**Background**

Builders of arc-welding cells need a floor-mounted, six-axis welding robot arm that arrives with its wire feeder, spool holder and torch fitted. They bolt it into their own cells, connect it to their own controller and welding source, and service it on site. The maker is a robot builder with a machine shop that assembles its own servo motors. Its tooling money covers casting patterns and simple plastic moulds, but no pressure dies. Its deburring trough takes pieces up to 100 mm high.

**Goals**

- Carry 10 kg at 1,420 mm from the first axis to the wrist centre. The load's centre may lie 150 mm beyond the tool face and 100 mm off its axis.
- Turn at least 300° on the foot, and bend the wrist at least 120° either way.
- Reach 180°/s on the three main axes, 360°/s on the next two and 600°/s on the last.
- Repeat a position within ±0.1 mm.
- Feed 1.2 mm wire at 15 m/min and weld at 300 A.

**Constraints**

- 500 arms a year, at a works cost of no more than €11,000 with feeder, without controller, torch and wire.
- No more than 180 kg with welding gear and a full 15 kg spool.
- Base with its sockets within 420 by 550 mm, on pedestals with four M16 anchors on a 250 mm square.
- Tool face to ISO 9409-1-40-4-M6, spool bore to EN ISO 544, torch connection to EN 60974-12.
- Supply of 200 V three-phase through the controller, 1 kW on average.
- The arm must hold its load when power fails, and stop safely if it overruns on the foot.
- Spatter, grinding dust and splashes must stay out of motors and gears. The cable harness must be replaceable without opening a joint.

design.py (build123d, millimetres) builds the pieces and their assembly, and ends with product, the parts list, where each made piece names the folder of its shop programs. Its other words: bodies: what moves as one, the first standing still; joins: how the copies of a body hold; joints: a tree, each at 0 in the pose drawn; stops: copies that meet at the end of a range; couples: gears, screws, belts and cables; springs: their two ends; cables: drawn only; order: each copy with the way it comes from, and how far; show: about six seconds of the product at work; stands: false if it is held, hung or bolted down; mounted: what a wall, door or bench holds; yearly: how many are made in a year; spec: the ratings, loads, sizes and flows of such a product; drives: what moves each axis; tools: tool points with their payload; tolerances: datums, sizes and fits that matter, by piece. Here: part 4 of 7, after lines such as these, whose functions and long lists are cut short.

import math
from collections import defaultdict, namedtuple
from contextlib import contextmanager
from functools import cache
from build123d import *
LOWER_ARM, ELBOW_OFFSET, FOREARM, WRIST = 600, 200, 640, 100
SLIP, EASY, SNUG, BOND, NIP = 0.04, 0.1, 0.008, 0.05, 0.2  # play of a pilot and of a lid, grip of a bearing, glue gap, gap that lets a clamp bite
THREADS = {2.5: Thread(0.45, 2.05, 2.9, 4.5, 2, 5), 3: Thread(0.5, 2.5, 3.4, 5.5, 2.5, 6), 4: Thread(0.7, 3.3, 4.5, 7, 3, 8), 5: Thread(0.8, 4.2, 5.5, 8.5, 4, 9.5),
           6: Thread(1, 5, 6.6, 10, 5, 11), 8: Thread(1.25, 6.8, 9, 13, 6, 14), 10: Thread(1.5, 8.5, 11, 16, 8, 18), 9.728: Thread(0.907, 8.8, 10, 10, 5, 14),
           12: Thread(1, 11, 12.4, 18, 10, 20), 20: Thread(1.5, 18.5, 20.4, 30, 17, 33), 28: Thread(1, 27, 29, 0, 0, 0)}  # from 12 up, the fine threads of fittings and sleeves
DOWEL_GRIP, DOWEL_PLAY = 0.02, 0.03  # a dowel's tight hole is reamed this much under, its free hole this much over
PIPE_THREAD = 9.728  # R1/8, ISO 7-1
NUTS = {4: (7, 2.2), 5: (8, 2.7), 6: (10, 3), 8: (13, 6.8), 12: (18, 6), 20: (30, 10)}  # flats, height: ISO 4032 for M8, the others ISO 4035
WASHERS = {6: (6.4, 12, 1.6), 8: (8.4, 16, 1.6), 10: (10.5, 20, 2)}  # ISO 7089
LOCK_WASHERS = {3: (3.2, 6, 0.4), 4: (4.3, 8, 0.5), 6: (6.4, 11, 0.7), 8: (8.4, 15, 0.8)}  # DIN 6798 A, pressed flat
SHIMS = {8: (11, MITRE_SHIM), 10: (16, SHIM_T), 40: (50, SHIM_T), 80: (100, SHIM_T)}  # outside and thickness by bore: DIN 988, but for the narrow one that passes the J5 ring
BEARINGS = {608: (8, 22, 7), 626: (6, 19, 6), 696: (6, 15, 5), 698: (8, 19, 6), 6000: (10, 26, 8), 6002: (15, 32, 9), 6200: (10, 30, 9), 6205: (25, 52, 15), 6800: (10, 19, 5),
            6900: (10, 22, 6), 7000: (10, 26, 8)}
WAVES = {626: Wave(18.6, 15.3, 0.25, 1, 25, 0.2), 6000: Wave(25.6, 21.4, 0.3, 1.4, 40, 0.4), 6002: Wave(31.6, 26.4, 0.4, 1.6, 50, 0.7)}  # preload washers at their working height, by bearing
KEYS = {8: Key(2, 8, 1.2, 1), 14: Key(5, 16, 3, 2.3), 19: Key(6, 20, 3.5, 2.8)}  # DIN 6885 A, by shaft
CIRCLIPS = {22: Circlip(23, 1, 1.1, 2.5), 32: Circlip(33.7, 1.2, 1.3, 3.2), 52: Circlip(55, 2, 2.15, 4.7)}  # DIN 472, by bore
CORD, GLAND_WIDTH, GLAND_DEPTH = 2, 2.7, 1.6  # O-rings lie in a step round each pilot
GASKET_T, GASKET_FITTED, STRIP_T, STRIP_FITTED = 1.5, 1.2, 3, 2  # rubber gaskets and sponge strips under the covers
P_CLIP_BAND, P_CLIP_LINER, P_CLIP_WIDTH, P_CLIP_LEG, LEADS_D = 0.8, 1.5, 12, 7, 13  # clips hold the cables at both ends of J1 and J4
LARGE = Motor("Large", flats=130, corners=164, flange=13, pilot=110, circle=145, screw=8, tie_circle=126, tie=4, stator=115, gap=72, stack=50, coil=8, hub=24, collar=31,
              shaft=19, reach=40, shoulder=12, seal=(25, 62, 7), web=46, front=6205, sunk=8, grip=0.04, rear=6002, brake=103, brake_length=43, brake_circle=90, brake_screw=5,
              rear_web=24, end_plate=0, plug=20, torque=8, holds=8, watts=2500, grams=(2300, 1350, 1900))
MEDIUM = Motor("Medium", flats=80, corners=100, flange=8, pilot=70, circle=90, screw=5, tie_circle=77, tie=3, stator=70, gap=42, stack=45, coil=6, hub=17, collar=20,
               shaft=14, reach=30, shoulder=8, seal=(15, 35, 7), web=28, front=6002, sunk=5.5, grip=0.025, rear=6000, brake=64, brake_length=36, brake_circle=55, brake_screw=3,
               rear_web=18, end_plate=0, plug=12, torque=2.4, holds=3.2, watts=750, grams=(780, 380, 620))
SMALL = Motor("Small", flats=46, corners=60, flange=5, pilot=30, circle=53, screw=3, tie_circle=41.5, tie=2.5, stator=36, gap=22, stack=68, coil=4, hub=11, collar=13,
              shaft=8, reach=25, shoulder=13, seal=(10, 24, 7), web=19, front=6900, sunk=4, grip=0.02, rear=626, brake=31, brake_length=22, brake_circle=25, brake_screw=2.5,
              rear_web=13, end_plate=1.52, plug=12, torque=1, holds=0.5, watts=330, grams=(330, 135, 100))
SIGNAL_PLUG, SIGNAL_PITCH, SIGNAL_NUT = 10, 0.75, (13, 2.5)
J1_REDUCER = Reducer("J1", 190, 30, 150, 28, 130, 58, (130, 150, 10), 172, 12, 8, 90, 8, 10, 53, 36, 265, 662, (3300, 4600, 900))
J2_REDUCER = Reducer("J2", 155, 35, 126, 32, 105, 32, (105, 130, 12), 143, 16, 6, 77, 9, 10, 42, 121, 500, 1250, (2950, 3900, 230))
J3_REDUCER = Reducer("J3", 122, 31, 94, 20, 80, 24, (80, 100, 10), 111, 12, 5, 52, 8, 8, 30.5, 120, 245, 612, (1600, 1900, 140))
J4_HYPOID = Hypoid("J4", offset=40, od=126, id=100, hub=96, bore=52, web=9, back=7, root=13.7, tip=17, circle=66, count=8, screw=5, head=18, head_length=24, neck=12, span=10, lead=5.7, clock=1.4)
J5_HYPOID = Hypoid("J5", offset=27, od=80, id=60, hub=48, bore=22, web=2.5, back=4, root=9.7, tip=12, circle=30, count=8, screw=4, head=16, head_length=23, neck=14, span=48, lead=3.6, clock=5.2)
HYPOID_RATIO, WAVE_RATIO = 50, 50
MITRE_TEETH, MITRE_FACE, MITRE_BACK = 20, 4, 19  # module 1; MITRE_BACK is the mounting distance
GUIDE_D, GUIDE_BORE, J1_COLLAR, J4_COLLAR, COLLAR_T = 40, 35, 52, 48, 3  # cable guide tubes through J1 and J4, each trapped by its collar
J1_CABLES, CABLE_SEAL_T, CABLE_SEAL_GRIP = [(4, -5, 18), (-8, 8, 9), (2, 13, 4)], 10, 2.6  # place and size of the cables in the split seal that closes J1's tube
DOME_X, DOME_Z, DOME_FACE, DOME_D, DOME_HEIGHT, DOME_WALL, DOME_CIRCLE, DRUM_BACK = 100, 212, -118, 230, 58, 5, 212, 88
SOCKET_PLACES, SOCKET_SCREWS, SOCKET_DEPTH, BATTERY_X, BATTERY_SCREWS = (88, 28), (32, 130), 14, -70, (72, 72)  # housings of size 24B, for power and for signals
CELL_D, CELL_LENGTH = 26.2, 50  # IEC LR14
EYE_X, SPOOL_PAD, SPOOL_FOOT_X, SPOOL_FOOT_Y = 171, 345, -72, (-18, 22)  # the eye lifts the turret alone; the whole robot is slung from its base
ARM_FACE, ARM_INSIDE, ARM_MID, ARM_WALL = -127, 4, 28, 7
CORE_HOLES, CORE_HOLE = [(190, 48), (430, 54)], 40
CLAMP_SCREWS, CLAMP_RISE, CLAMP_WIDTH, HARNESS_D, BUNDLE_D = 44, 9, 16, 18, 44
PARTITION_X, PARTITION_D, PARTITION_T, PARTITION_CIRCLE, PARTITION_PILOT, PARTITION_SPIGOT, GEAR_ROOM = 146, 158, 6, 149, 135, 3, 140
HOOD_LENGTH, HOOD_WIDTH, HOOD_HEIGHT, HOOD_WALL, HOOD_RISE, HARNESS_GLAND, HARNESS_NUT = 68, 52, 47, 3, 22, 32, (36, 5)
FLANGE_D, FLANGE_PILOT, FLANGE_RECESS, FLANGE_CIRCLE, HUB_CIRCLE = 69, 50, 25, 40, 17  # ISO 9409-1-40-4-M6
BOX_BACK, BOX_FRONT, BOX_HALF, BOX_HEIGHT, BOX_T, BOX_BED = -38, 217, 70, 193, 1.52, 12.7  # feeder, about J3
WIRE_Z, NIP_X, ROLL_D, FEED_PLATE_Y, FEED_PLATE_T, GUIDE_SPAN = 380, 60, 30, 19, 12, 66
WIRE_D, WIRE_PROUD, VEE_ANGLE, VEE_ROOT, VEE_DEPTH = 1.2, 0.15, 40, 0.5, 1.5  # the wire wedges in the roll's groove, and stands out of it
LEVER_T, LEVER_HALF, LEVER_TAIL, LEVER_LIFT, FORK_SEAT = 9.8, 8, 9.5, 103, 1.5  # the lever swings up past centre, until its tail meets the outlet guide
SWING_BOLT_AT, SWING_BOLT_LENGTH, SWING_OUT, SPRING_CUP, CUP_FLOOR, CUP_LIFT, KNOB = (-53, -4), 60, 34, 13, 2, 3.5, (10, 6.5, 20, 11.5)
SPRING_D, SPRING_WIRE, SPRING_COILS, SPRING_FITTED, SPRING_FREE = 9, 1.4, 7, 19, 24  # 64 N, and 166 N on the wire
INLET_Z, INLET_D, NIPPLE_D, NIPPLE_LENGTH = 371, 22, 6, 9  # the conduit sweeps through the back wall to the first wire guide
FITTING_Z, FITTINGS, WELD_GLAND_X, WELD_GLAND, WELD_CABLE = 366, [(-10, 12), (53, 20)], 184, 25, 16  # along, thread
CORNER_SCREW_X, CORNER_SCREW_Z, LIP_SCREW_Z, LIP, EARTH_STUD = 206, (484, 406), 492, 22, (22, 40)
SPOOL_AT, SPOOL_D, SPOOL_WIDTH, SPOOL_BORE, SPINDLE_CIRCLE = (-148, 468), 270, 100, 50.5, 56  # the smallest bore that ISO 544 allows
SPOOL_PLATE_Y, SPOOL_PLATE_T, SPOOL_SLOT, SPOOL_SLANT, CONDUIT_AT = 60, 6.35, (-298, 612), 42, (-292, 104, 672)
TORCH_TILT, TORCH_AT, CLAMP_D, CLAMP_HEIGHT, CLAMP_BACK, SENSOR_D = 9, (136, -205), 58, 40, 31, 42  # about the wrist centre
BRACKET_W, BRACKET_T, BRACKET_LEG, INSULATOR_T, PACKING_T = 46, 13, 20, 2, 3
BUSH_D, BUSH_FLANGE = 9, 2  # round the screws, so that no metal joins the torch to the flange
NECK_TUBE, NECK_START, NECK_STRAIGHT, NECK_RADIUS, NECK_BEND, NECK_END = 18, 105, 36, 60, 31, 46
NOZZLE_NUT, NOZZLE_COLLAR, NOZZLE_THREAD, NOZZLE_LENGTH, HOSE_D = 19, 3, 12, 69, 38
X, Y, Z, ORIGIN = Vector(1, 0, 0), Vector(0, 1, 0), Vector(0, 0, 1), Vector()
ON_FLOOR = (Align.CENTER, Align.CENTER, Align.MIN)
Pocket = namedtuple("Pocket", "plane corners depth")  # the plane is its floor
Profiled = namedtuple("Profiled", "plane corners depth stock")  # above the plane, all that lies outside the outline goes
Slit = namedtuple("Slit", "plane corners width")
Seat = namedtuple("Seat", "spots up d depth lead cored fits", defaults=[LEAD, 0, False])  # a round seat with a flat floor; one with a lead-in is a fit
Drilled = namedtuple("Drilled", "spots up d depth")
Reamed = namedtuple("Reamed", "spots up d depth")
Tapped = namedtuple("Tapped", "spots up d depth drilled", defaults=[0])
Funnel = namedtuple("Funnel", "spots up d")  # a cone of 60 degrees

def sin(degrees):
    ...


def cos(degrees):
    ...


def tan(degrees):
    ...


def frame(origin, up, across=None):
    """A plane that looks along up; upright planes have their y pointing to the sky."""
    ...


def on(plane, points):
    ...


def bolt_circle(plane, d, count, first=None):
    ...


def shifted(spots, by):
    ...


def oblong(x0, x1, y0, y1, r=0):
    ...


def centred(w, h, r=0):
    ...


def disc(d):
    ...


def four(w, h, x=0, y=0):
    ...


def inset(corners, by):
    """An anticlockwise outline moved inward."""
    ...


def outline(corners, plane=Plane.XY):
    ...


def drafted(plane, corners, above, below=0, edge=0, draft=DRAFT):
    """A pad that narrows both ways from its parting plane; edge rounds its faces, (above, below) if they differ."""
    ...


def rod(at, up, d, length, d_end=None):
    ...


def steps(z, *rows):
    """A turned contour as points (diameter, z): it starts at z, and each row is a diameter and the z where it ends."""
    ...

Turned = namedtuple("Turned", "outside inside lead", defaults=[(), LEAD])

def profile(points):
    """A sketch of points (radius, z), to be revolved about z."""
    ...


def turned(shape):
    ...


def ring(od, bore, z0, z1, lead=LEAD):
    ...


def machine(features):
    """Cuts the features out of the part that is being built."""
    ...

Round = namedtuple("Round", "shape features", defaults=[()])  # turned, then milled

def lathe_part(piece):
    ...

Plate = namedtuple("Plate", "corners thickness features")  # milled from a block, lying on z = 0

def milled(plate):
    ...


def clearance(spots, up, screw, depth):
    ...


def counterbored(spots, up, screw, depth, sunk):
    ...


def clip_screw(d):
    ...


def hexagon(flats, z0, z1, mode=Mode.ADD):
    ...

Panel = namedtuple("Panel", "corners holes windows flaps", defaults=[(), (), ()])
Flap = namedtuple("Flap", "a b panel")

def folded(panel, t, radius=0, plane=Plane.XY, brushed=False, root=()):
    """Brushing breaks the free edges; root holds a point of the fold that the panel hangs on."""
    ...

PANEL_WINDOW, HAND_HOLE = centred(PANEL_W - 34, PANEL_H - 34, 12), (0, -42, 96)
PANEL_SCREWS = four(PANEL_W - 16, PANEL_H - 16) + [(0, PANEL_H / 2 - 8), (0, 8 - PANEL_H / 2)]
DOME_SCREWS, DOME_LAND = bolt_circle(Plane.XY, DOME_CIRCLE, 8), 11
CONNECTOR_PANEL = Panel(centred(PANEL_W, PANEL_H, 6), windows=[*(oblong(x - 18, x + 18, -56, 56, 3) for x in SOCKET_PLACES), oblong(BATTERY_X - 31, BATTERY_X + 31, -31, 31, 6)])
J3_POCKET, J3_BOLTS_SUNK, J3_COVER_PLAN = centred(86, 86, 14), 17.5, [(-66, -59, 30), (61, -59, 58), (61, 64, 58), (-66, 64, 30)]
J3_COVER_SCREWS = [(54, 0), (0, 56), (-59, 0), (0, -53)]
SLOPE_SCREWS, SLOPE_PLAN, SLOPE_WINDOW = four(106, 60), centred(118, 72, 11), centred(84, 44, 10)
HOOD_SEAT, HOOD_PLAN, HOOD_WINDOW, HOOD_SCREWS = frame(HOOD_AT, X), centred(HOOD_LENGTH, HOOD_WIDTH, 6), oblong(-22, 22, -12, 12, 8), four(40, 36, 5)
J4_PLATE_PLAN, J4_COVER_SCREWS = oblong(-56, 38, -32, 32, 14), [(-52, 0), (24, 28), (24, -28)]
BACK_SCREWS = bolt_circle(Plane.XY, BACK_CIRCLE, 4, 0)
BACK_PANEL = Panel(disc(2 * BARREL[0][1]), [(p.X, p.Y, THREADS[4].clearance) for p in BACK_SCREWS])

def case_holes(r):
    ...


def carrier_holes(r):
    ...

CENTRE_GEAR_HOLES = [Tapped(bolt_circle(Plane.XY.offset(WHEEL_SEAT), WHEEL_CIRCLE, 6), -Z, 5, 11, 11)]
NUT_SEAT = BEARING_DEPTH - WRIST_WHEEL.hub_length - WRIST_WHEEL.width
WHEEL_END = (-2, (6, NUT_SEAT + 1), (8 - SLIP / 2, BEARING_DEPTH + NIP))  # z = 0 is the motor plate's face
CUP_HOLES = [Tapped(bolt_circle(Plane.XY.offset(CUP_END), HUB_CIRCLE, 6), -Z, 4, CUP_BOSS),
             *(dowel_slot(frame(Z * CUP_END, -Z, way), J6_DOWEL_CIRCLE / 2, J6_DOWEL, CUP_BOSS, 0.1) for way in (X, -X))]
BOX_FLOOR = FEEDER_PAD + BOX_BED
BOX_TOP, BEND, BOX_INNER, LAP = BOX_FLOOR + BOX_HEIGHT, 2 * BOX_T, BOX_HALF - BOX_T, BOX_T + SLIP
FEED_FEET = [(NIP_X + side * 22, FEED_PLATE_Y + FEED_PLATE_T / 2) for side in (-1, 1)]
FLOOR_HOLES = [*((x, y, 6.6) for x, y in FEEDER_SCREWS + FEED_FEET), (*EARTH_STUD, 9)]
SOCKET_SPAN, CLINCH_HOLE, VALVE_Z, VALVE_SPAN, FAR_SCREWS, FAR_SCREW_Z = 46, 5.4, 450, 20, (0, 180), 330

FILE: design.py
def feeder_tray():
    """Floor, front, back and the near wall with the fittings, so that nothing is wired to the lid."""
    back, front, far, near = BOX_BACK + BEND, BOX_FRONT - BEND, BOX_INNER - BEND, BEND - BOX_HALF
    high, wide, long, foot = BOX_HEIGHT - BOX_T - BEND - NIP, far - near, front - back - 2, BOX_FLOOR + BEND
    lip = Panel(oblong(0, high - 28, 0, 14), [(high - z + foot, front - CORNER_SCREW_X, CLINCH_HOLE) for z in CORNER_SCREW_Z])
    front_wall = Panel(oblong(0, wide - LAP, 0, high),
                       [(far, WIRE_Z - foot, 26), *((far, WIRE_Z - foot + side * SOCKET_SPAN / 2, CLINCH_HOLE) for side in (-1, 1)), (far, LIP_SCREW_Z - foot, 4.5)],
                       flaps=[Flap((wide - LAP, high), (wide - LAP, 28), lip)])
    back_wall = Panel(oblong(0, wide, 0, high), [(-near, INLET_Z - foot, INLET_D), *((side * VALVE_SPAN / 2 - near, VALVE_Z - foot, 4.5) for side in (-1, 1))])
    holes = [*((x, FITTING_Z, THREADS[d].clearance) for x, d in FITTINGS), (WELD_GLAND_X, FITTING_Z, WELD_GLAND + 0.3), *((CORNER_SCREW_X, z, 4.5) for z in CORNER_SCREW_Z)]
    near_wall = Panel([(0, 0, 0), (long, 0, 0), (long, 2, 0), (long + BEND + 1, 2, 0), (long + BEND + 1, high, 0), (-BEND - 1, high, 0), (-BEND - 1, 2, 0), (0, 2, 0)],
                      [(front - 1 - x, z - foot, d) for x, z, d in holes])
    sill = Panel(oblong(0, long, 0, LIP), [(x - back - 1, FAR_SCREW_Z - foot, CLINCH_HOLE) for x in FAR_SCREWS])
    return Panel(oblong(back, front, near, far), FLOOR_HOLES, flaps=[
        Flap((back + 1, far), (front - 1, far), sill), Flap((front - 1, near), (back + 1, near), near_wall),
        Flap((front, far), (front, near + LAP), front_wall), Flap((back, near), (back, far), back_wall)])


def feeder_lid():
    """Top and far wall, lying on its back, with a lip behind the front."""
    edge, fold, foot = BOX_HALF - BEND, BOX_FRONT - BOX_T - BEND, BOX_TOP - BEND
    far_wall = Panel(oblong(0, BOX_FRONT - BOX_BACK, 0, BOX_HEIGHT - 2 * BEND), [(BOX_FRONT - x, foot - FAR_SCREW_Z, 4.5) for x in FAR_SCREWS])
    top = [(BOX_BACK, BOX_HALF), (BOX_BACK, -edge), (BOX_FRONT, -edge), (BOX_FRONT, -52), (fold, -52), (fold, 52), (BOX_FRONT, 52), (BOX_FRONT, BOX_HALF)]
    return Panel([(x, y, 0) for x, y in top], flaps=[
        Flap((BOX_FRONT, -edge), (BOX_BACK, -edge), far_wall), Flap((fold, 49), (fold, -49), Panel(oblong(0, 98, 0, LIP), [(49, foot - LIP_SCREW_Z, CLINCH_HOLE)]))])


def make_feeder_tray():
    return folded(feeder_tray(), BOX_T, BOX_T, brushed=True)


def make_feeder_lid():
    return folded(feeder_lid(), BOX_T, BOX_T, brushed=True)


# The feed mechanism is live with the wire, so it stands on a plate of laminate. Its plane has the wire at the origin and looks at the near wall
FEED_FACE = frame((NIP_X, FEED_PLATE_Y, WIRE_Z), -Y)
RIM = WIRE_D / 2 - WIRE_PROUD
ROLL_AT, PIVOT_AT = Vector(0, RIM - ROLL_D / 2), Vector(GUIDE_SPAN / 2, RIM + BEARINGS[6200][1] / 2)
SWING_AT, SWING_Z, LEVER_FLOAT = Vector(SWING_BOLT_AT), NUTS[4][1] + 3, 0.1
SWING_STOP = SWING_AT + Vector(-4.5, 12).rotate(Axis.Z, SWING_OUT)
GEARBOX_SCREWS, GUIDE_SCREWS, GUIDE_HALF, GUIDE_FOOT, GUIDE_TOP, INLET_TOP, GUIDE_T = four(48, 30, 11), [(-6, -8), (6, -8)], 11, -13, 5, 6.5, 27
FEED_BOTTOM = BOX_FLOOR + BOX_T - WIRE_Z
FEED_FRONT = Plane.XY.offset(FEED_PLATE_T)
FEED_PLATE = Plate([(-71, FEED_BOTTOM, 0), (46, FEED_BOTTOM, 0), (46, 30, 6), (15, 30, 6), (-71, 11, 4)], FEED_PLATE_T, [
    Drilled([ROLL_AT + FEED_FRONT.origin], Z, 14, FEED_PLATE_T + 0.5), *counterbored(shifted(on(FEED_FRONT, GEARBOX_SCREWS), ROLL_AT), Z, 4, FEED_PLATE_T, 4.5),
    Drilled([PIVOT_AT + FEED_FRONT.origin], Z, 8.1, FEED_PLATE_T + 0.5), Seat([PIVOT_AT], -Z, 20, NUTS[8][1], 0),
    Reamed([SWING_STOP + FEED_FRONT.origin], Z, 4 - DOWEL_GRIP, FEED_PLATE_T + 0.5),
    Tapped([SWING_AT + FEED_FRONT.origin, *(p + X * side * GUIDE_SPAN / 2 for side in (-1, 1) for p in on(FEED_FRONT, GUIDE_SCREWS))], Z, 4, 9.2),
    Tapped([Vector(x - NIP_X, FEED_BOTTOM, FEED_PLATE_T / 2) for x, _ in FEED_FEET], -Y, 6, 14)])
NIPPLE_SCREW = NIPPLE_LENGTH / 2 - GUIDE_HALF
GUIDE_MOUTH, GUIDE_HOLES = [Vector(-GUIDE_HALF, 0, FEED_PLATE_Y)], clearance(on(Plane.XY.offset(GUIDE_T), GUIDE_SCREWS), Z, 4, GUIDE_T)
WIRE_WAY = Drilled(GUIDE_MOUTH, -X, 2.4, 2 * GUIDE_HALF + 0.5)
WIRE_GUIDE = Plate(oblong(-GUIDE_HALF, GUIDE_HALF, GUIDE_FOOT, INLET_TOP), GUIDE_T, [
    GUIDE_HOLES, Tapped([Vector(NIPPLE_SCREW, INLET_TOP, FEED_PLATE_Y)], Y, 4, 6, 7), Seat(GUIDE_MOUTH, -X, NIPPLE_D, NIPPLE_LENGTH + 0.5, 0), WIRE_WAY])
OUTLET_GUIDE = Plate(oblong(-GUIDE_HALF, GUIDE_HALF, GUIDE_FOOT, GUIDE_TOP), GUIDE_T, [GUIDE_HOLES, WIRE_WAY, Funnel(GUIDE_MOUTH, -X, 7.5)])
LEVER_BOSS, FORK = FEED_PLATE_Y - LEVER_FLOAT - BEARINGS[6200][2] / 2, Plane((SWING_AT.X, LEVER_HALF, SWING_Z - LEVER_FLOAT), X, Y)
PRESSURE_LEVER = Plate([(SWING_AT.X - 10, -LEVER_HALF, 2), (PIVOT_AT.X + LEVER_TAIL, -LEVER_HALF, 8), (PIVOT_AT.X + LEVER_TAIL, LEVER_HALF, 3), (SWING_AT.X - 10, LEVER_HALF, 2)], LEVER_BOSS, [
    Profiled(Plane.XY.offset(LEVER_T), disc(14), LEVER_BOSS - LEVER_T, 60), Tapped([Z * LEVER_BOSS], Z, 8, LEVER_BOSS + 1), Drilled([Vector(PIVOT_AT.X, 0, LEVER_T)], Z, 10.1, LEVER_T + 0.5),
    Pocket(FORK.offset(-FORK_SEAT), disc(SPRING_CUP + 0.5), FORK_SEAT), Pocket(FORK.offset(-2 * LEVER_HALF - 0.5), oblong(-14, 2.5, -2.75, 2.75, 2.75), 2 * LEVER_HALF + 0.5)])
CUP_HEIGHT = CUP_FLOOR + SPRING_FITTED + KNOB[1] - CUP_LIFT
CUP = Round(Turned(steps(0, (SPRING_CUP, CUP_HEIGHT)), steps(0, (5.2, CUP_HEIGHT)), 0.3), [Seat([Z * CUP_HEIGHT], Z, KNOB[0] + 0.2, CUP_HEIGHT - CUP_FLOOR, 0)])
VEE = [(ROLL_D - 2 * depth, side * (VEE_ROOT / 2 + (VEE_DEPTH - depth) * tan(VEE_ANGLE / 2))) for side in (-1, 1) for depth in (VEE_DEPTH, 0)[::side]]
FEED_ROLL = Round(Turned([(18, -15), (18, -5), (ROLL_D, -5), *VEE, (ROLL_D, 5)], steps(-15, (8, 5)), 0), [Tapped([Vector(9, 0, -10)], X, 4, 7, 9)])


def make_feed_plate():
    return milled(FEED_PLATE)


def make_wire_guide():
    return milled(WIRE_GUIDE)


def make_outlet_guide():
    return milled(OUTLET_GUIDE)


def make_spring_cup():
    return lathe_part(CUP)


def make_swing_bolt():
    with BuildPart() as bolt:
        revolve(turned(Turned(steps(0, (5, SWING_BOLT_LENGTH)))), Axis.Z)
        Cylinder(6, 5.8, rotation=(90, 0, 0))
        Cylinder(2.53, 6, rotation=(90, 0, 0), mode=Mode.SUBTRACT)
    return bolt.part


def knurled_head(collar, neck, head, height):
    revolve(turned(Turned(steps(0, (collar, neck), (head, height)), lead=0.3)), Axis.Z)
    add([rod(spot, Z, 0.8, height) for spot in bolt_circle(Plane.XY, head, 36)], mode=Mode.SUBTRACT)


def make_knurled_nut():
    with BuildPart() as nut:
        knurled_head(*KNOB)
        Hole(2.5)
    return nut.part


def make_thumb_screw():
    with BuildPart() as screw:
        knurled_head(8, 6, 16, 9.5)
        revolve(turned(Turned(steps(-8, (4, 1)))), Axis.Z)
    return screw.part


def make_pressure_lever():
    return milled(PRESSURE_LEVER)


def make_feed_roll():
    return lathe_part(FEED_ROLL)


def make_pressure_spring():
    with BuildPart() as spring:
        revolve(ring(SPRING_D, SPRING_D - 2 * SPRING_WIRE, 0, SPRING_FITTED, 0), Axis.Z)
    return spring.part


GEARBOX_HOLES = [Tapped(on(Plane.XY, GEARBOX_SCREWS), Z, 4, 6)]


def make_feed_motor():
    with BuildPart() as motor:
        extrude(outline(oblong(-18, 40, -20, 20, 3)), -33)
        add([rod((40, 0, -16.5), X, 31.5, 52), rod((92, 0, -16.5), X, 12, 2.4), rod(ORIGIN, Z, 13, 1)])
        revolve(turned(Turned(steps(-30.05, (8.06, -20.05), (26, -11.95), (8.06, 1)), lead=0)), Axis.Z, mode=Mode.SUBTRACT)
        machine(GEARBOX_HOLES)
    return motor.part


def make_feed_motor_shaft():
    with BuildPart() as shaft:
        revolve(turned(Turned(steps(-30, (7.98, -20), (25, -12), (7.98, FEED_PLATE_T + FEED_PLATE_Y + 5)))), Axis.Z)
        extrude(outline(oblong(3, 5, -4, 4), FEED_FRONT), 30, mode=Mode.SUBTRACT)
    return shaft.part


VALVE_HOLES = [Tapped(bolt_circle(Plane.XY, VALVE_SPAN, 2, 0), -Z, 4, 8)]


def make_gas_valve():
    with BuildPart() as valve:
        extrude(outline(centred(30, 22, 2)), 22)
        add([rod((0, 11, 12), Y, 22, 28), rod((-27, 0, 16), X, 7, 54)])
        machine(VALVE_HOLES)
    return valve.part


def make_fitting(d):
    flats, nut = NUTS[d]
    with BuildPart() as fitting:
        revolve(turned(Turned(steps(-nut - 5, (d, 0), (d + 3, 17), (d - 2, 24)))), Axis.Z)
        hexagon(flats, 0, 10)
        Hole(d / 4)
    return fitting.part


GLAND_THREAD, GLAND_NUT = 8, (30, 3.5)


def make_cable_gland():
    """Its seal is drawn closed on the cable."""
    with BuildPart() as gland:
        revolve(turned(Turned([*steps(-GLAND_THREAD, (WELD_GLAND, 7.5), (28, 20)), (26, 24.5), (20, 27)])), Axis.Z)
        hexagon(29, 0, 6.5)
        hexagon(29, 7.5, 17)
        Hole(WELD_CABLE / 2)
    return gland.part


def make_conduit_nipple():
    return lathe_part(Round(Turned(steps(-NIPPLE_LENGTH, (NIPPLE_D - SLIP, 0), (13, 16)), steps(-NIPPLE_LENGTH, (2, 16)))))


SOCKET_T, CUFF_THREAD = 5, 33  # central connection to EN 60974-12: M33 x 2
STEM_END, STEM_SHOULDER = NIP_X + GUIDE_SPAN / 2 + 13 - BOX_FRONT, -26


def make_torch_socket():
    with BuildPart() as socket:
        extrude(outline([(0, -44, 8), (26, 0, 22), (0, 44, 8), (-26, 0, 22)]), SOCKET_T)
        revolve(turned(Turned(steps(STEM_END, (10, STEM_SHOULDER - 14), (12, STEM_SHOULDER), (24, SOCKET_T), (CUFF_THREAD, SOCKET_T + 15)))), Axis.Z)
        Hole(1.5)
        machine([clearance(bolt_circle(Plane.XY.offset(SOCKET_T), SOCKET_SPAN, 2), Z, 4, SOCKET_T)])
    return socket.part


def ribs(d, z, count, pitch=4):
    return [(d - 3 * (k % 4 in (0, 3)), z + pitch * k / 4) for k in range(4 * count)]


def make_torch_plug():
    return lathe_part(Round(Turned([(37, 0), (37, 3), (46, 4), (46, 20), (43, 22), (41, 54), *ribs(HOSE_D + 3, 55, 2)], steps(0, (CUFF_THREAD, 16), (8, 62)))))


# ================================================================ wire spool on the turret
SPOOL_FOLD, SPOOL_RISE = SPOOL_PLATE_Y - SPOOL_PLATE_T, SPOOL_PAD + 2 * SPOOL_PLATE_T
SPOOL_SEAT = frame((SPOOL_AT[0], SPOOL_PLATE_Y + SPOOL_PLATE_T, SPOOL_AT[1]), Y)
HOLDER_T, AXLE_FLANGE, HUB_SEAT = 3.04, 10.5, 14
SPINDLE_HOLES = [Tapped(bolt_circle(Plane.XY, SPINDLE_CIRCLE, 3, 90), -Z, 6, AXLE_FLANGE)]


def spool_bracket():
    slot = Pos(SPOOL_SLOT[0], SPOOL_SLOT[1]) * Rot(0, 0, SPOOL_SLANT)
    start, end = -161, -58
    plate = [(start, SPOOL_RISE, 0), (end, SPOOL_RISE, 0), (end, 400, 10), (-269, 665, 3), (-351, 592, 3), (start, SPOOL_RISE + 12, 0)]
    upright = Panel([(x - start, z - SPOOL_RISE, r) for x, z, r in plate], [(p.X - start, p.Z - SPOOL_RISE, 6.6) for p in bolt_circle(SPOOL_SEAT, SPINDLE_CIRCLE, 3, 90)],
                    [[(p.X - start, p.Y - SPOOL_RISE, 4.5) for p in on(Plane(slot), four(43, 9, -17))]])
    return Panel([(start, 30, 10), (-90, -34, 10), (end, -34, 10), (end, SPOOL_FOLD, 0), (start, SPOOL_FOLD, 0)], [(SPOOL_FOOT_X, y, 9) for y in SPOOL_FOOT_Y],
                 flaps=[Flap((start, SPOOL_FOLD), (end, SPOOL_FOLD), upright)])


HOLDER_SEAT = Plane((SPOOL_SLOT[0], SPOOL_SEAT.origin.Y, SPOOL_SLOT[1]), -X, Y)


def conduit_holder():
    at = HOLDER_SEAT.to_local_coords(Vector(CONDUIT_AT))
    left, right, fold = at.X - 18, at.X + 18, at.Y - 2 * HOLDER_T
    shelf = Panel([(0, 0, 0), (36, 0, 0), (36, at.Z + 10, 6), (0, at.Z + 10, 6)], [(18, at.Z - 2 * HOLDER_T, THREADS[12].clearance)])
    return Panel([(left, -14, 6), (right, -14, 6), (right, fold, 0), (left, fold, 0)], [(0, 0, 9)], flaps=[Flap((left, fold), (right, fold), shelf)])


def make_spool_bracket():
    return folded(spool_bracket(), SPOOL_PLATE_T, SPOOL_PLATE_T, brushed=True)


def make_conduit_holder():
    return folded(conduit_holder(), HOLDER_T, HOLDER_T)


def make_spool_axle():
    return lathe_part(Round(Turned(steps(0, (SPINDLE_CIRCLE + 16, AXLE_FLANGE), (20, 96), (32, 102))), SPINDLE_HOLES))


def make_spool_hub():
    end = HUB_SEAT + SPOOL_WIDTH
    return lathe_part(Round(Turned(steps(AXLE_FLANGE, (100, HUB_SEAT), (SPOOL_BORE - 0.4, end - 2), (48, end + 16)), steps(AXLE_FLANGE, (20.1, 96), (36, end + 16)))))


def make_spool_nut():
    with BuildPart() as nut:
        revolve(turned(Turned(steps(0, (80, 4), (66, 16)), steps(0, (48, 16)))), Axis.Z)
        with Locations(Z * 4), PolarLocations(35, 8):
            Cylinder(5, 12, align=ON_FLOOR, mode=Mode.SUBTRACT)
    return nut.part


def make_wire_spool():
    return lathe_part(Round(Turned(steps(0, (SPOOL_D, 5), (SPOOL_D - 50, SPOOL_WIDTH - 5), (SPOOL_D, SPOOL_WIDTH)), steps(0, (SPOOL_BORE, SPOOL_WIDTH)), 1)))


# ================================================================ cable supports
TIE_MOUNT = Plate([(-28, 0, 0), (-12, 0, 0), (-12, 4, 3), (12, 4, 3), (12, 0, 0), (28, 0, 0), (28, 5, 1), (16, 5, 3), (13, CLAMP_RISE, 2), (-13, CLAMP_RISE, 2), (-16, 5, 3), (-28, 5, 1)],
                  CLAMP_WIDTH, [clearance([Vector(side * CLAMP_SCREWS / 2, 0, CLAMP_WIDTH / 2) for side in (-1, 1)], -Y, 5, 5)])
TIED_HARNESS, TIED_BUNDLE, TIE_WIDTH = (16, 18), (-13, 31), 4.8  # across the mount, and above its seat


def make_tie_mount():
    return milled(TIE_MOUNT)


def make_cable_tie():
    loop = [(-CLAMP_WIDTH / 2, 4, 0), (CLAMP_WIDTH / 2, 4, 0), (31, 14, 9), (-6, 70, 22), (-50, 36, 22), (-28, 11, 10)]
    with BuildPart() as tie:
        extrude(outline(inset(loop, -1.3)) - outline(loop), TIE_WIDTH / 2, both=True)
        with Locations((-26, 12)):
            Box(6, 6, 8, rotation=(0, 0, 45))
    return tie.part


def clip_rise(d):
    return d / 2 + P_CLIP_LINER + P_CLIP_BAND


def make_cable_clip(d):
    """The cables run along y."""
    with BuildPart() as clip:
        extrude(outline([(x, y, 5 * (x > 0)) for x, y, _ in oblong(0, clip_screw(d).X + 6, -P_CLIP_WIDTH / 2, P_CLIP_WIDTH / 2)]), 2 * P_CLIP_BAND, dir=Z)
        with Locations(Z * clip_rise(d)):
            Cylinder(clip_rise(d) - 0.1, P_CLIP_WIDTH + 2, rotation=(90, 0, 0))
            Cylinder(d / 2, P_CLIP_WIDTH + 2, rotation=(90, 0, 0), mode=Mode.SUBTRACT)
        machine([clearance([clip_screw(d)], -Z, 5, 2 * P_CLIP_BAND)])
    return clip.part


CLIP_REACH = 31


def make_bundle_clip():
    """A lined pipe clamp on a stud that points down."""
    with BuildPart() as clip:
        add(rod((-12, 0, CLIP_REACH), X, BUNDLE_D + 8, 24))
        extrude(outline(centred(20, BUNDLE_D + 34, 4), Plane.XY.offset(CLIP_REACH - 3)), 6)
        add([rod((0, side * (BUNDLE_D / 2 + 11), CLIP_REACH + z), Z, d, length) for side in (-1, 1) for z, d, length in ((3, 10, 4), (-12, 6, 9))])
        hexagon(13, 0, 8)
        add(rod(ORIGIN, -Z, 8, 9))
        add(rod((-12, 0, CLIP_REACH), X, BUNDLE_D, 24), mode=Mode.SUBTRACT)
    return clip.part


def make_harness_gland():
    with BuildPart() as gland:
        revolve(turned(Turned([*steps(-10, (HARNESS_GLAND, 0), (34, 8), (37, 20)), (28, 26)])), Axis.Z)
        hexagon(HARNESS_NUT[0], 0, 5)
        Hole(HARNESS_D / 2)
    return gland.part


# ================================================================ gaskets and cable seals
def screw_holes(spots, screw):
    """ISO 273, fine series."""
    return [(Vector(p).X, Vector(p).Y, {4: 4.3, 5: 5.3, 6: 6.4}[screw]) for p in spots]


GASKETS = {
    "Dome gasket": Panel(disc(DOME_D - 2), [(0, 0, DOME_CIRCLE - 28), *screw_holes(DOME_SCREWS, 6)]),
    "Connector plate gasket": Panel(CONNECTOR_PANEL.corners, screw_holes(PANEL_SCREWS, 5), [PANEL_WINDOW]),
    "Back cover gasket": Panel(inset(BACK_PANEL.corners, -0.5), [(0, 0, PARTITION_D - 1), *screw_holes(BACK_SCREWS, 4)]),
    "Cable cover gasket": Panel(inset(SLOPE_PLAN, -1.5), screw_holes(SLOPE_SCREWS, 4), [SLOPE_WINDOW]),
    "J3 cover gasket": Panel(J3_COVER_PLAN, screw_holes(J3_COVER_SCREWS, 4), [J3_POCKET]),
    "J4 cover gasket": Panel(inset(J4_PLATE_PLAN, -1.2), screw_holes(J4_COVER_SCREWS, 4), [oblong(-46, 18, -26, 26, 6)]),
    "Hood gasket": Panel(HOOD_PLAN, screw_holes(HOOD_SCREWS, 4), [HOOD_WINDOW]),
}


def make_gasket(name):
    return folded(GASKETS[name], GASKET_T)


def make_j1_cable_seal():
    """It is oversize, so the bore closes it on the cables."""
    crown = [(J1_COLLAR - 1, 0), *steps(3, (J1_COLLAR + CABLE_SEAL_GRIP, CABLE_SEAL_T - 3)), (J1_COLLAR - 1, CABLE_SEAL_T)]
    return lathe_part(Round(Turned(crown), [Drilled([Vector(x, y)], -Z, d, CABLE_SEAL_T) for x, y, d in J1_CABLES]))


def make_split_grommet(hole, panel, leads):
    return lathe_part(Round(Turned(steps(-panel - 1.5, (hole + 2, -panel), (hole, 0), (hole + 4, 3))), [Drilled([Vector(x, y, 3)], Z, d, panel + 5) for x, y, d in leads]))


# ================================================================ torch, about the wrist centre
TORCH = Plane((TORCH_AT[0], 0, TORCH_AT[1]), (cos(TORCH_TILT), 0, -sin(TORCH_TILT)), (sin(TORCH_TILT), 0, cos(TORCH_TILT)))
BRACKET_TOP, BRACKET_SIDE = -WRIST - INSULATOR_T, frame(Y * BRACKET_W / 2, -Y)
TOOL_SCREWS, TOOL_DOWEL = bolt_circle(Plane.XY, FLANGE_CIRCLE, 4), X * FLANGE_CIRCLE / 2
CLAMP_HOLES, LEG_FACE = four(28, 20), -CLAMP_BACK - PACKING_T
CLAMP_BOLTS = [Vector(-CLAMP_BACK, y, z) for y, z in CLAMP_HOLES]
PACKING = Plate(centred(42, 36, 2), PACKING_T, [Drilled(on(Plane.XY.offset(PACKING_T), CLAMP_HOLES), Z, 6.2, PACKING_T + 0.5)])
INSULATOR = Round(Turned(steps(0, (FLANGE_PILOT + 8, INSULATOR_T + 4)), steps(0, (FLANGE_RECESS, INSULATOR_T), (FLANGE_PILOT, INSULATOR_T + 4))),
                  [Drilled(TOOL_SCREWS, -Z, BUSH_D, INSULATOR_T + 0.5), Drilled([TOOL_DOWEL], -Z, 6.1, INSULATOR_T + 0.5)])
BUSH_END = BRACKET_T + INSULATOR_T - NIP
BUSH = Round(Turned(steps(-BUSH_FLANGE, (14, 0), (BUSH_D - EASY, BUSH_END)), steps(-BUSH_FLANGE, (6.2, BUSH_END)), 0.3))


def make_insulator():
    return lathe_part(INSULATOR)


def make_clamp_insulator():
    return milled(PACKING)


def make_insulating_bush():
    return lathe_part(BUSH)


def torch_bracket():
    """It lies on its far side."""
    def local(points):
        return [BRACKET_SIDE.to_local_coords(p) for p in points]

    under, inner = BRACKET_TOP - BRACKET_T, LEG_FACE - BRACKET_LEG
    leg = [(p.X, p.Z, r) for p, r in zip(on(TORCH, [(inner, 0, 68), (inner, 0, -18), (LEG_FACE, 0, -18), (LEG_FACE, 0, 80)]), (12, 1, 1, 3))]
    return Plate([(-26, BRACKET_TOP, 1), (-26, under, 1), (80, under, 12), *leg, (101, BRACKET_TOP, 3)], BRACKET_W, [
        Drilled(local(shifted(TOOL_SCREWS, Z * BRACKET_TOP)), Y, BUSH_D, BRACKET_T + 0.5), Drilled(local([TOOL_DOWEL + Z * BRACKET_TOP]), Y, BUSH_D, 4.5),
        Drilled(local(on(TORCH, shifted(CLAMP_BOLTS, X * -PACKING_T))), Vector(cos(TORCH_TILT), -sin(TORCH_TILT)), BUSH_D, BRACKET_LEG + 0.5)])


def make_torch_bracket():
    return milled(torch_bracket())


CLAMP_SLIT, PINCH_AT = 3, Vector(CLAMP_D / 2 + 3, -11, 0)
TORCH_CLAMP = Plate(
    [(-CLAMP_BACK, -21, 2), (-14, -CLAMP_D / 2, 20), (15, -CLAMP_D / 2, 24), (24, -11, 6), (38, -11, 2), (38, 11, 2), (24, 11, 6), (15, CLAMP_D / 2, 24), (-14, CLAMP_D / 2, 20), (-CLAMP_BACK, 21, 2)],
    CLAMP_HEIGHT, [Seat([Z * CLAMP_HEIGHT], Z, SENSOR_D, CLAMP_HEIGHT + 0.5), Tapped(shifted(CLAMP_BOLTS, Z * CLAMP_HEIGHT / 2), -X, 6, 10, 11.5),
                   clearance([PINCH_AT + Z * CLAMP_HEIGHT / 2], -Y, 5, 10), Tapped([Vector(PINCH_AT.X, 11, CLAMP_HEIGHT / 2)], Y, 5, 11.5),
                   Slit(Plane((0, -CLAMP_SLIT / 2, 0), X, Y), oblong(19, 39, -CLAMP_HEIGHT, 0), CLAMP_SLIT)])


def make_torch_clamp():
    return milled(TORCH_CLAMP)

SENSOR_TOP = CLAMP_HEIGHT / 2 + 6
CUFF_END = SENSOR_TOP + 58


def make_shock_sensor():
    boot = [(34, -NECK_START), (38, 4 - NECK_START), (40, -76), *((d + 3 * (k in (1, 2)), z + 2.5 * k) for d, z in ((42, -74), (47, -63), (52, -52)) for k in range(4)), (57, -42)]
    return lathe_part(Round(Turned([*boot, *steps(-40, (58, -CLAMP_HEIGHT / 2), (SENSOR_D - SLIP / 2, SENSOR_TOP))],
                                   steps(-NECK_START, (NECK_TUBE, 20 - NECK_START), (8, SENSOR_TOP - 14), (20, SENSOR_TOP)))))


def make_cable_nut():
    with BuildPart() as nut:
        revolve(turned(Turned(steps(-12, (20, 0), (33, 5), (26, 16), (32, 22), (24, 36)))), Axis.Z)
        hexagon(30, 7, 15)
        add([rod((x, 0, z), X, d, length) for z in (3, 18) for x, d, length in ((12, 3, 13), (25, 5.5, 4))])  # clamp screws
        Hole(4)
    return nut.part


def make_hose_cuff():
    with BuildPart() as cuff:
        revolve(turned(Turned([(40, 0), (44, 2), (44, 24), *ribs(HOSE_D + 3, 25, 3)], steps(0, (24, 14), (8, 36)))), Axis.Z)
        extrude(outline(oblong(20, 28, -6, 6, 2), Plane.XY.offset(3)), 10)
    return cuff.part


NECK_TIP = Plane(Vector(-NECK_RADIUS * (1 - cos(NECK_BEND)) - NECK_END * sin(NECK_BEND), 0, -NECK_STRAIGHT - NECK_RADIUS * sin(NECK_BEND) - NECK_END * cos(NECK_BEND)),
                 Y, (-sin(NECK_BEND), 0, -cos(NECK_BEND)))


def make_torch_neck():
    with BuildPart() as neck:
        add(rod(Z * 20, -Z, NECK_TUBE, NECK_STRAIGHT + 20))
        with BuildSketch(Plane.XY.offset(-NECK_STRAIGHT)):
            Circle(NECK_TUBE / 2)
            Circle(3, mode=Mode.SUBTRACT)
        revolve(axis=Axis((-NECK_RADIUS, 0, -NECK_STRAIGHT), Y), revolution_arc=NECK_BEND)
        add(rod(NECK_TIP.origin, NECK_TIP.z_dir, 12, 10))
        add(rod(NECK_TIP.origin, -NECK_TIP.z_dir, NECK_TUBE, NECK_END))
        add([rod(Z * 20, -Z, 6, NECK_STRAIGHT + 20), rod(NECK_TIP.offset(10).origin, -NECK_TIP.z_dir, 6, NECK_END + 10)], mode=Mode.SUBTRACT)
    return neck.part


NOZZLE_START = NOZZLE_NUT + NOZZLE_COLLAR
TIP_END = NOZZLE_START + NOZZLE_LENGTH - 2


def make_contact_tip():
    outside = [*steps(0, (21, NOZZLE_NUT), (12, NOZZLE_START + NOZZLE_THREAD), (10.5, TIP_END - 30), (8, TIP_END - 6)), (5, TIP_END)]
    return lathe_part(Round(Turned(outside, steps(0, (12, 12), (6, NOZZLE_START + 21), (1.4, TIP_END))),
                            [Drilled([way * 5.5 + Z * (NOZZLE_START + 17)], way, 2.5, 4) for way in (X, Y, -X, -Y)]))  # the gas leaves into the nozzle


def make_nozzle_insulator():
    return lathe_part(Round(Turned(steps(-NOZZLE_COLLAR, (21, 0), (17, NOZZLE_THREAD)), steps(-NOZZLE_COLLAR, (12, NOZZLE_THREAD)))))


def make_gas_nozzle():
    return lathe_part(Round(Turned([(21, 0), (21, NOZZLE_LENGTH - 22), (15, NOZZLE_LENGTH)], [(17, 0), (17, NOZZLE_LENGTH - 22), (12, NOZZLE_LENGTH)])))


# ================================================================ standard parts
def make_cap_screw(d, length):
    with BuildPart() as screw:
        revolve(profile([(0, -length), (0.4 * d, -length), (d / 2, 0.1 * d - length), (d / 2, 0), (THREADS[d].head / 2, 0), (THREADS[d].head / 2, 0.9 * d), (0.45 * THREADS[d].head, d), (0, d)]), Axis.Z)
        hexagon(THREADS[d].key, 0.45 * d, d, Mode.SUBTRACT)
    return screw.part


def make_button_screw(d, length):
    with BuildPart() as screw:
        revolve(profile([(0, -length), (0.4 * d, -length), (d / 2, 0.1 * d - length), (d / 2, 0), (0.95 * d, 0), (0.95 * d, 0.1 * d), (0.75 * d, 0.36 * d), (0.42 * d, 0.55 * d), (0, 0.55 * d)]), Axis.Z)
        hexagon(0.625 * d, 0.2 * d, d, Mode.SUBTRACT)
    return screw.part


def make_hexagon_bolt(d, length):
    with BuildPart() as bolt:
        revolve(turned(Turned(steps(-length, (d, 1)))), Axis.Z)
        hexagon(NUTS[d][0], 0, round(0.66 * d, 1))
    return bolt.part


def make_set_screw(d, length):
    with BuildPart() as screw:
        revolve(turned(Turned(steps(-length, (d, 0)))), Axis.Z)
        hexagon(round(d / 2), -0.4 * length, 0, Mode.SUBTRACT)
    return screw.part


def make_shoulder_screw():
    with BuildPart() as screw:
        revolve(turned(Turned(steps(-13, (8, -2.8), (6.25, 0), (10, 10), (16, 17)), lead=0.2)), Axis.Z)
        hexagon(5, 12.8, 17, Mode.SUBTRACT)
    return screw.part


def make_pivot_screw():
    with BuildPart() as screw:
        revolve(turned(Turned(steps(-8, (4, 0), (5, 6), (9, 10)), lead=0.2)), Axis.Z)
        hexagon(2.5, 7.6, 10, Mode.SUBTRACT)
    return screw.part


def make_eye_bolt():
    with BuildPart() as bolt:
        revolve(turned(Turned([*steps(-13, (8, 0), (20, 2.7)), (5, 6)])), Axis.Z)
        with Locations(Location((0, 0, 18), (90, 0, 0))):
            Torus(14, 4)
    return bolt.part


def make_nut(d, size=None):
    flats, height = size or NUTS[d]
    with BuildPart() as nut:
        hexagon(flats, 0, height)
        Hole(d / 2)
    return nut.part


def make_clinch_nut():
    return lathe_part(Round(Turned(steps(-0.9, (CLINCH_HOLE, 0), (7.9, 2)), steps(-0.9, (4, 2)), 0)))


def make_washer(d):
    bore, od, t = WASHERS[d]
    return lathe_part(Round(Turned(steps(0, (od, t)), steps(0, (bore, t)), 0)))


def make_lock_washer(d):
    bore, od, t = LOCK_WASHERS[d]
    with BuildPart() as washer:
        revolve(ring(od, bore, 0, t, 0), Axis.Z)
        with PolarLocations(od / 2, 12):
            Box(od / 5, 0.4, 2 * t, mode=Mode.SUBTRACT)
    return washer.part


def make_shim_ring(bore):
    return lathe_part(Round(Turned(steps(0, SHIMS[bore]), steps(0, (bore + EASY, SHIMS[bore][1])), 0)))


def make_pin(d, length):
    return lathe_part(Round(Turned(steps(0, (d + SNUG, length)), lead=0.2)))  # m6


def make_key(shaft):
    with BuildPart() as key:
        with BuildSketch():
            SlotOverall(KEYS[shaft].length, KEYS[shaft].width)
        extrude(amount=KEYS[shaft].width)
    return key.part


def make_circlip(bore):
    groove, t, _, width = CIRCLIPS[bore]
    with BuildPart() as clip:
        with BuildSketch():
            Circle(groove / 2)
            with Locations((0, -0.2 * width)):
                Circle(groove / 2 - 0.8 * width, mode=Mode.SUBTRACT)
            with PolarLocations(groove / 2 - 0.92 * width, 2, -116, 104):
                Circle(0.68 * width)
                Circle(0.36 * width, mode=Mode.SUBTRACT)
            Rectangle(0.22 * groove, groove, align=(Align.CENTER, Align.MAX), mode=Mode.SUBTRACT)
        extrude(amount=t)
    return clip.part


def raceway(size, play):
    bore, od, width = size
    d = bore + 0.32 * (od - bore) + play
    return [(d, 0.3 * width), (d - 0.25 * width, 0.5 * width), (d, 0.7 * width)]


def make_inner_ring(size):
    bore, _, width = size
    race = raceway(size, 0)
    return lathe_part(Round(Turned([(race[0][0], 0), *race, (race[0][0], width)], steps(0, (bore, width)), 0.3)))


def make_outer_ring(size):
    """With the rolling row and its seals, which lie a little under the faces."""
    bore, od, width = size
    race, land = raceway(size, 0.06), od - 0.3 * (od - bore)
    inside = [(land, 0), (land, 0.4), (race[0][0], 0.4), *race, (race[0][0], width - 0.4), (land, width - 0.4), (land, width)]
    return lathe_part(Round(Turned([(od - 0.6, 0), (od, 0.3), (od, width - 0.3), (od - 0.6, width)], inside, 0)))


def make_shaft_seal(size):
    """The air side lies on z = 0."""
    shaft, od, width = size
    section = [(0.93, 0), (1, 0.1), (1, 0.9), (0.93, 1), (0.72, 1), (0.72, 0.28), (0.36, 0.28), (0.42, 0.8), (0.3, 0.95), (0, 0.72), (0.18, 0.28), (0.2, 0)]
    with BuildPart() as seal:
        revolve(profile([(shaft / 2 + a * (od - shaft) / 2, b * width) for a, b in section]), Axis.Z)
    return seal.part


def make_o_ring(bore):
    with BuildPart() as o_ring:
        Torus((bore + CORD) / 2, CORD / 2)
    return o_ring.part


def make_grommet(hole, bore, wall):
    return lathe_part(Round(Turned(steps(-wall - 1.5, (hole + 2, -wall), (hole, 0), (hole + 4, 2)), steps(-wall - 1.5, (bore, 2)))))


def make_core_plug():
    return lathe_part(Round(Turned(steps(0, (CORE_HOLE + 2 * SLIP, ARM_WALL)), steps(0, (CORE_HOLE - 3, ARM_WALL - 1.5), (0, ARM_WALL)))))


POWER_CONTACTS, SIGNAL_CONTACTS = [(-36, 3, 2, 10, 4), (16, 4, 8, 8, 2.5)], [(0, 4, 16, 6, 1.6)]  # groups: place, columns, rows, pitch, pin


def make_panel_socket(contacts):
    with BuildPart() as socket:
        extrude(outline(centred(43, 140, 4)), 4)
        extrude(outline(centred(43, 120, 5)), 28)
        extrude(outline(centred(34, 108, 2)), -SOCKET_DEPTH)
        extrude(outline(centred(35, 112, 2), Plane.XY.offset(16)), 12, mode=Mode.SUBTRACT)
        for y, columns, rows, pitch, pin in contacts:
            with Locations((0, y, 16)), GridLocations(pitch, pitch, columns, rows):
                Hole(pin / 2, 8)
        machine([clearance(on(Plane.XY.offset(4), four(*SOCKET_SCREWS)), Z, 4, 4)])
    return socket.part


Lug = namedtuple("Lug", "hole palm t tube bore crimp end")
LUGS = {4: Lug(4.3, 8, 1.6, 4.2, 2.6, 7, 14), 6: Lug(6.4, 10, 1.7, 5.5, 3.8, 8, 18), 8: Lug(8.4, 12.5, 2, 6.8, 4.8, 9, 20.75), 12: Lug(13, 20, 2.6, 12.4, 9.8, 18, 38)}  # by thread


def make_terminal(d):
    lug = LUGS[d]
    neck, throat = 0.62 * lug.palm, Vector(lug.end - lug.crimp, 0, lug.tube / 2)
    with BuildPart() as terminal:
        extrude(outline([(x, y, lug.palm / 2 * (x < 0)) for x, y, _ in oblong(-lug.palm / 2, neck, -lug.palm / 2, lug.palm / 2)]), lug.t, dir=Z)
        Hole(lug.hole / 2)
        loft([outline(centred(lug.palm, lug.t, 0.3), frame((neck, 0, lug.t / 2), X)), outline(centred(lug.tube, lug.tube, 0.49 * lug.tube), frame(throat, X))])
        add(rod(throat, X, lug.tube, lug.crimp))
        add([rod(throat, X, lug.bore, lug.crimp), rod(throat + X * 1.3, Z, 1.6, lug.tube)], mode=Mode.SUBTRACT)
    return terminal.part


CELL_PLACES, BATTERY_FLANGE = four(28, 28), 3


def make_battery_case():
    with BuildPart() as case:
        extrude(outline(centred(84, 84, 6)), BATTERY_FLANGE)
        extrude(outline(centred(60, 60, 8)), -CELL_LENGTH)
        add([rod((x, y, BATTERY_FLANGE), -Z, CELL_D + 0.4, CELL_LENGTH) for x, y in CELL_PLACES], mode=Mode.SUBTRACT)
        machine([clearance(on(Plane.XY, four(*BATTERY_SCREWS)), -Z, 5, BATTERY_FLANGE)])
    return case.part


def make_battery_lid():
    with BuildPart() as lid:
        add(drafted(Plane.XY, centred(84, 84, 6), 5, edge=1.5))
        machine([clearance(on(Plane.XY, four(*BATTERY_SCREWS)), -Z, 5, 5)])
    return lid.part


def make_cell():
    return lathe_part(Round(Turned(steps(0, (CELL_D, CELL_LENGTH - 1.5), (7, CELL_LENGTH)))))


# ================================================================ list of pieces
YELLOW, GREY, BLACK = "#f5c400 paint", "#33363b paint", "#1c1c1e paint"
CAST, WROUGHT, STEEL, GEAR_STEEL, SHEET, STAINLESS = "aluminium A356", "aluminium 6061-T6", "steel C45", "case-hardening steel 16MnCr5", "steel DC01", "stainless steel 304"
PIECES = {}


def made(material, finish, *names):
    PIECES.update({name: {"folder": name.lower().replace(" ", "_"), "material": material, "finish": finish} for name in names})


def bought(name, sold_as, material, finish, grams, threads=(), **words):
    PIECES[name] = {"bought": sold_as, "material": material, "finish": finish, "grams": grams, **({"threads": list(threads)} if threads else {}), **words}


def listed(vector):
    return [round(v, 4) for v in Vector(vector)]


def thread(male, d, z0, z1, pitch=None):
    return {"male": male, "d": d, "pitch": pitch or THREADS[d].pitch, "from": [0, 0, z0], "to": [0, 0, z1]}


def tapped(holes):
    return [{**thread(False, h.d, 0, 0), "from": listed(spot), "to": listed(spot - h.up * h.depth)} for h in holes if isinstance(h, Tapped) for spot in h.spots]


made("cast iron", GREY, "Base")
made(CAST, GREY, "Base dome")
made(CAST, YELLOW, "Turret", "Lower arm", "Elbow housing", "Forearm")
made(CAST, BLACK, "Wrist housing", "Wrist cover", "Wrist head")
made("ABS", "#f5c400 plastic", "Shoulder cover", "J3 motor cover", "Forearm cover")
made("ABS", "black plastic", "J4 motor cover", "Elbow cable cover")
made("PC", "#c0281e plastic", "Encoder cap")
made("FR4", "green board", "Encoder board")
made("mild steel S235", "zinc steel", "Connector plate")
made(SHEET, BLACK, "Elbow back cover", "Conduit holder")
made("mild steel S235", BLACK, "Spool bracket")
made(STAINLESS, "brushed stainless steel", "Feeder tray", "Feeder lid")
made(WROUGHT, YELLOW, "Wrist motor plate", "J4 pinion housing")
made(WROUGHT, "black anodised", "J4 ring", "J4 motor plate", "Bearing retainer", "Tie mount")
made(WROUGHT, "aluminium", "J4 partition", "Feeder bed", "Pressure lever", "Torch bracket", "Torch clamp")
made(STEEL, "steel", "J4 spindle", "J5 hub", "J6 hub", "Tool flange", "J6 drive shaft", "J6 cross shaft", "J6 input shaft", "J4 bearing sleeve", "J5 bearing sleeve", "Pinion washer", "Feed roll")
made("mild steel S235", "blackened steel", "J2 stopper")
made(GEAR_STEEL, "steel", "J1 pinion", "J1 wheel", "Wrist pinion", "Wrist wheel", "J6 gear")
made("acetal (POM)", "white plastic", "J1 guide tube", "J4 guide tube")
made("phenolic laminate", "#a9744f plastic", "Insulator", "Insulating bush", "Feed plate")
made("brass C360", "brass", "Wire guide")
made("spring steel", "steel", "Pressure spring")

for m in (LARGE, MEDIUM, SMALL):
    made(WROUGHT, "black anodised", f"{m.name} motor housing", f"{m.name} brake housing")
    made(STEEL, "steel", f"{m.name} motor shaft")
    kit, brake_name = f"frameless servo motor {m.stator} x {m.stack}, 200 V, {m.watts} W, {m.torque} N m", f"spring-applied brake {m.brake} x {m.brake_length}, 24 V, {m.holds} N m"
    bought(f"{m.name} stator", kit, "electrical steel and copper", "copper", m.grams[0])
    bought(f"{m.name} rotor", kit, "steel and magnets", "nickel", m.grams[1])
    bought(f"{m.name} brake", brake_name, "steel", "zinc steel", round(0.93 * m.grams[2]))
    bought(f"{m.name} brake hub", brake_name, "steel", "steel", round(0.07 * m.grams[2]))
    wave = WAVES[m.rear]
    bought(f"{m.name} wave washer", f"wave spring washer {wave.od} x {wave.bore} x {wave.sheet}, {wave.newtons} N", "spring steel", "steel", wave.grams, flexible=True)
made(WROUGHT, "black anodised", "J4 clamp sleeve", "J5 clamp sleeve")
made(WROUGHT, "aluminium", "Spring cup")
made(SHEET, BLACK, "Harness stay")
made("brass C360", "brass", "Outlet guide")
made("phenolic laminate", "#4a2f1e plastic", "Clamp insulator")
made("aluminium 5052-H32", "aluminium", "Motor end plate")
made("mild steel S235", "blackened steel", "J1 stop")
made("alloy steel 42CrMo4", "blackened steel", "J1 dog")
made("PA6-GF30", "black plastic", "Harness hood")
made("rubber NBR", "black rubber", *GASKETS)
for d, amperes, grams in ((12, 16, 14), (20, 30, 70)):
    bought(f"Power socket M{d}", f"angled motor socket M{d}, 6 poles, 630 V {amperes} A", "zinc alloy", "nickel", grams, [thread(True, d, 0, -d / 2)])
    bought(f"Fitting M{d}", f"bulkhead fitting M{d} x {THREADS[d].pitch}, with insulating liner", "brass", "nickel", round(0.28 * d * d), [thread(True, d, 0, -NUTS[d][1] - 5)])
bought("Signal socket", "sealed angled signal socket with screw lock and pigtail, 6 poles, IP67", "zinc alloy", "nickel", 8, [thread(True, SIGNAL_PLUG, 0, -SIGNAL_PLUG / 2, SIGNAL_PITCH)])
bought("Socket nut", f"panel nut M{SIGNAL_PLUG} x {SIGNAL_PITCH}", "brass", "nickel", 1.4, [thread(False, SIGNAL_PLUG, 0, SIGNAL_NUT[1], SIGNAL_PITCH)])
bought("Cable gland", "brass cable gland M25 x 1.5, cable 10 to 17 mm, IP68", "brass", "nickel", 73, [thread(True, WELD_GLAND, 0, -GLAND_THREAD, 1.5)])
bought("Gland nut", "locknut M25 x 1.5", "brass", "nickel", 7, [thread(False, WELD_GLAND, 0, GLAND_NUT[1], 1.5)])
for r in (J1_REDUCER, J2_REDUCER, J3_REDUCER):
    sold_as = f"two-stage cycloidal reducer {r.od} mm with main bearings, {r.ratio}:1, {r.rated} N m"
    bought(f"{r.name} reducer case", sold_as, "steel", "blackened steel", r.grams[0], tapped(case_holes(r)))
    bought(f"{r.name} reducer carrier", sold_as, "steel", "steel", r.grams[1], tapped(carrier_holes(r)))
    bought(f"{r.name} reducer input", sold_as, "steel", "steel", r.grams[2], tapped(CENTRE_GEAR_HOLES if r is J1_REDUCER else []))
PIECES["J2 reducer case"]["finish"] = PIECES["J3 reducer case"]["finish"] = YELLOW
for h, grams in ((J4_HYPOID, (700, 70)), (J5_HYPOID, (200, 90))):
    for part, weight, threads in zip(("ring", "pinion"), grams, ([], [thread(True, 6, WHEEL_END[0], NUT_SEAT + 1)])):
        bought(f"{h.name} hypoid {part}", f"hypoid reducer set {h.od} mm, {HYPOID_RATIO}:1, lapped pair", "case-hardened steel", "steel", weight, threads)
for name, grams, holes in (("Circular spline", 64, []), ("Flexspline", 38, CUP_HOLES), ("Wave generator", 60, [])):
    bought(name, f"strain wave gear, size 17, {WAVE_RATIO}:1, with threads and dowel slots in its boss", "alloy steel", "steel", grams, tapped(holes))
bought("Mitre gear", f"mitre gear module 1, {MITRE_TEETH} teeth, hardened", "case-hardened steel", "blackened steel", 12)
bought("Grease plug", "taper screw plug DIN906 R1/8, steel, hexagon socket 5", "steel", "blackened steel", 3.6, [thread(True, PIPE_THREAD, 0, -8)])
bought("Eye bolt", "eye bolt DIN580 M8, 140 kg, steel C15E, zinc-plated", "steel", "zinc steel", 47, [thread(True, 8, -13, 0)])
bought("Core plug", "cup core plug DIN443 40", "steel", YELLOW, 20)
bought("Power panel socket", "modular rectangular connector socket, size 24B, 6 contacts 40 A, 32 contacts 16 A and earth, 400 V", "aluminium", "grey paint", 330)
bought("Signal panel socket", "rectangular connector socket, size 24B, 64 contacts, 250 V 10 A", "aluminium", "grey paint", 290)
bought("Small earth terminal", "bare ring terminal 2.5 mm2, M4", "copper, tinned", "tin", 1.2)
bought("Earth terminal", "bare ring terminal 6 mm2, M6", "copper, tinned", "tin", 2.1)
bought("Feeder earth terminal", "bare ring terminal 10 mm2, M8", "copper, tinned", "tin", 3.4)
bought("Welding terminal", "bare ring terminal 50 mm2, M12", "copper, tinned", "tin", 16.3)
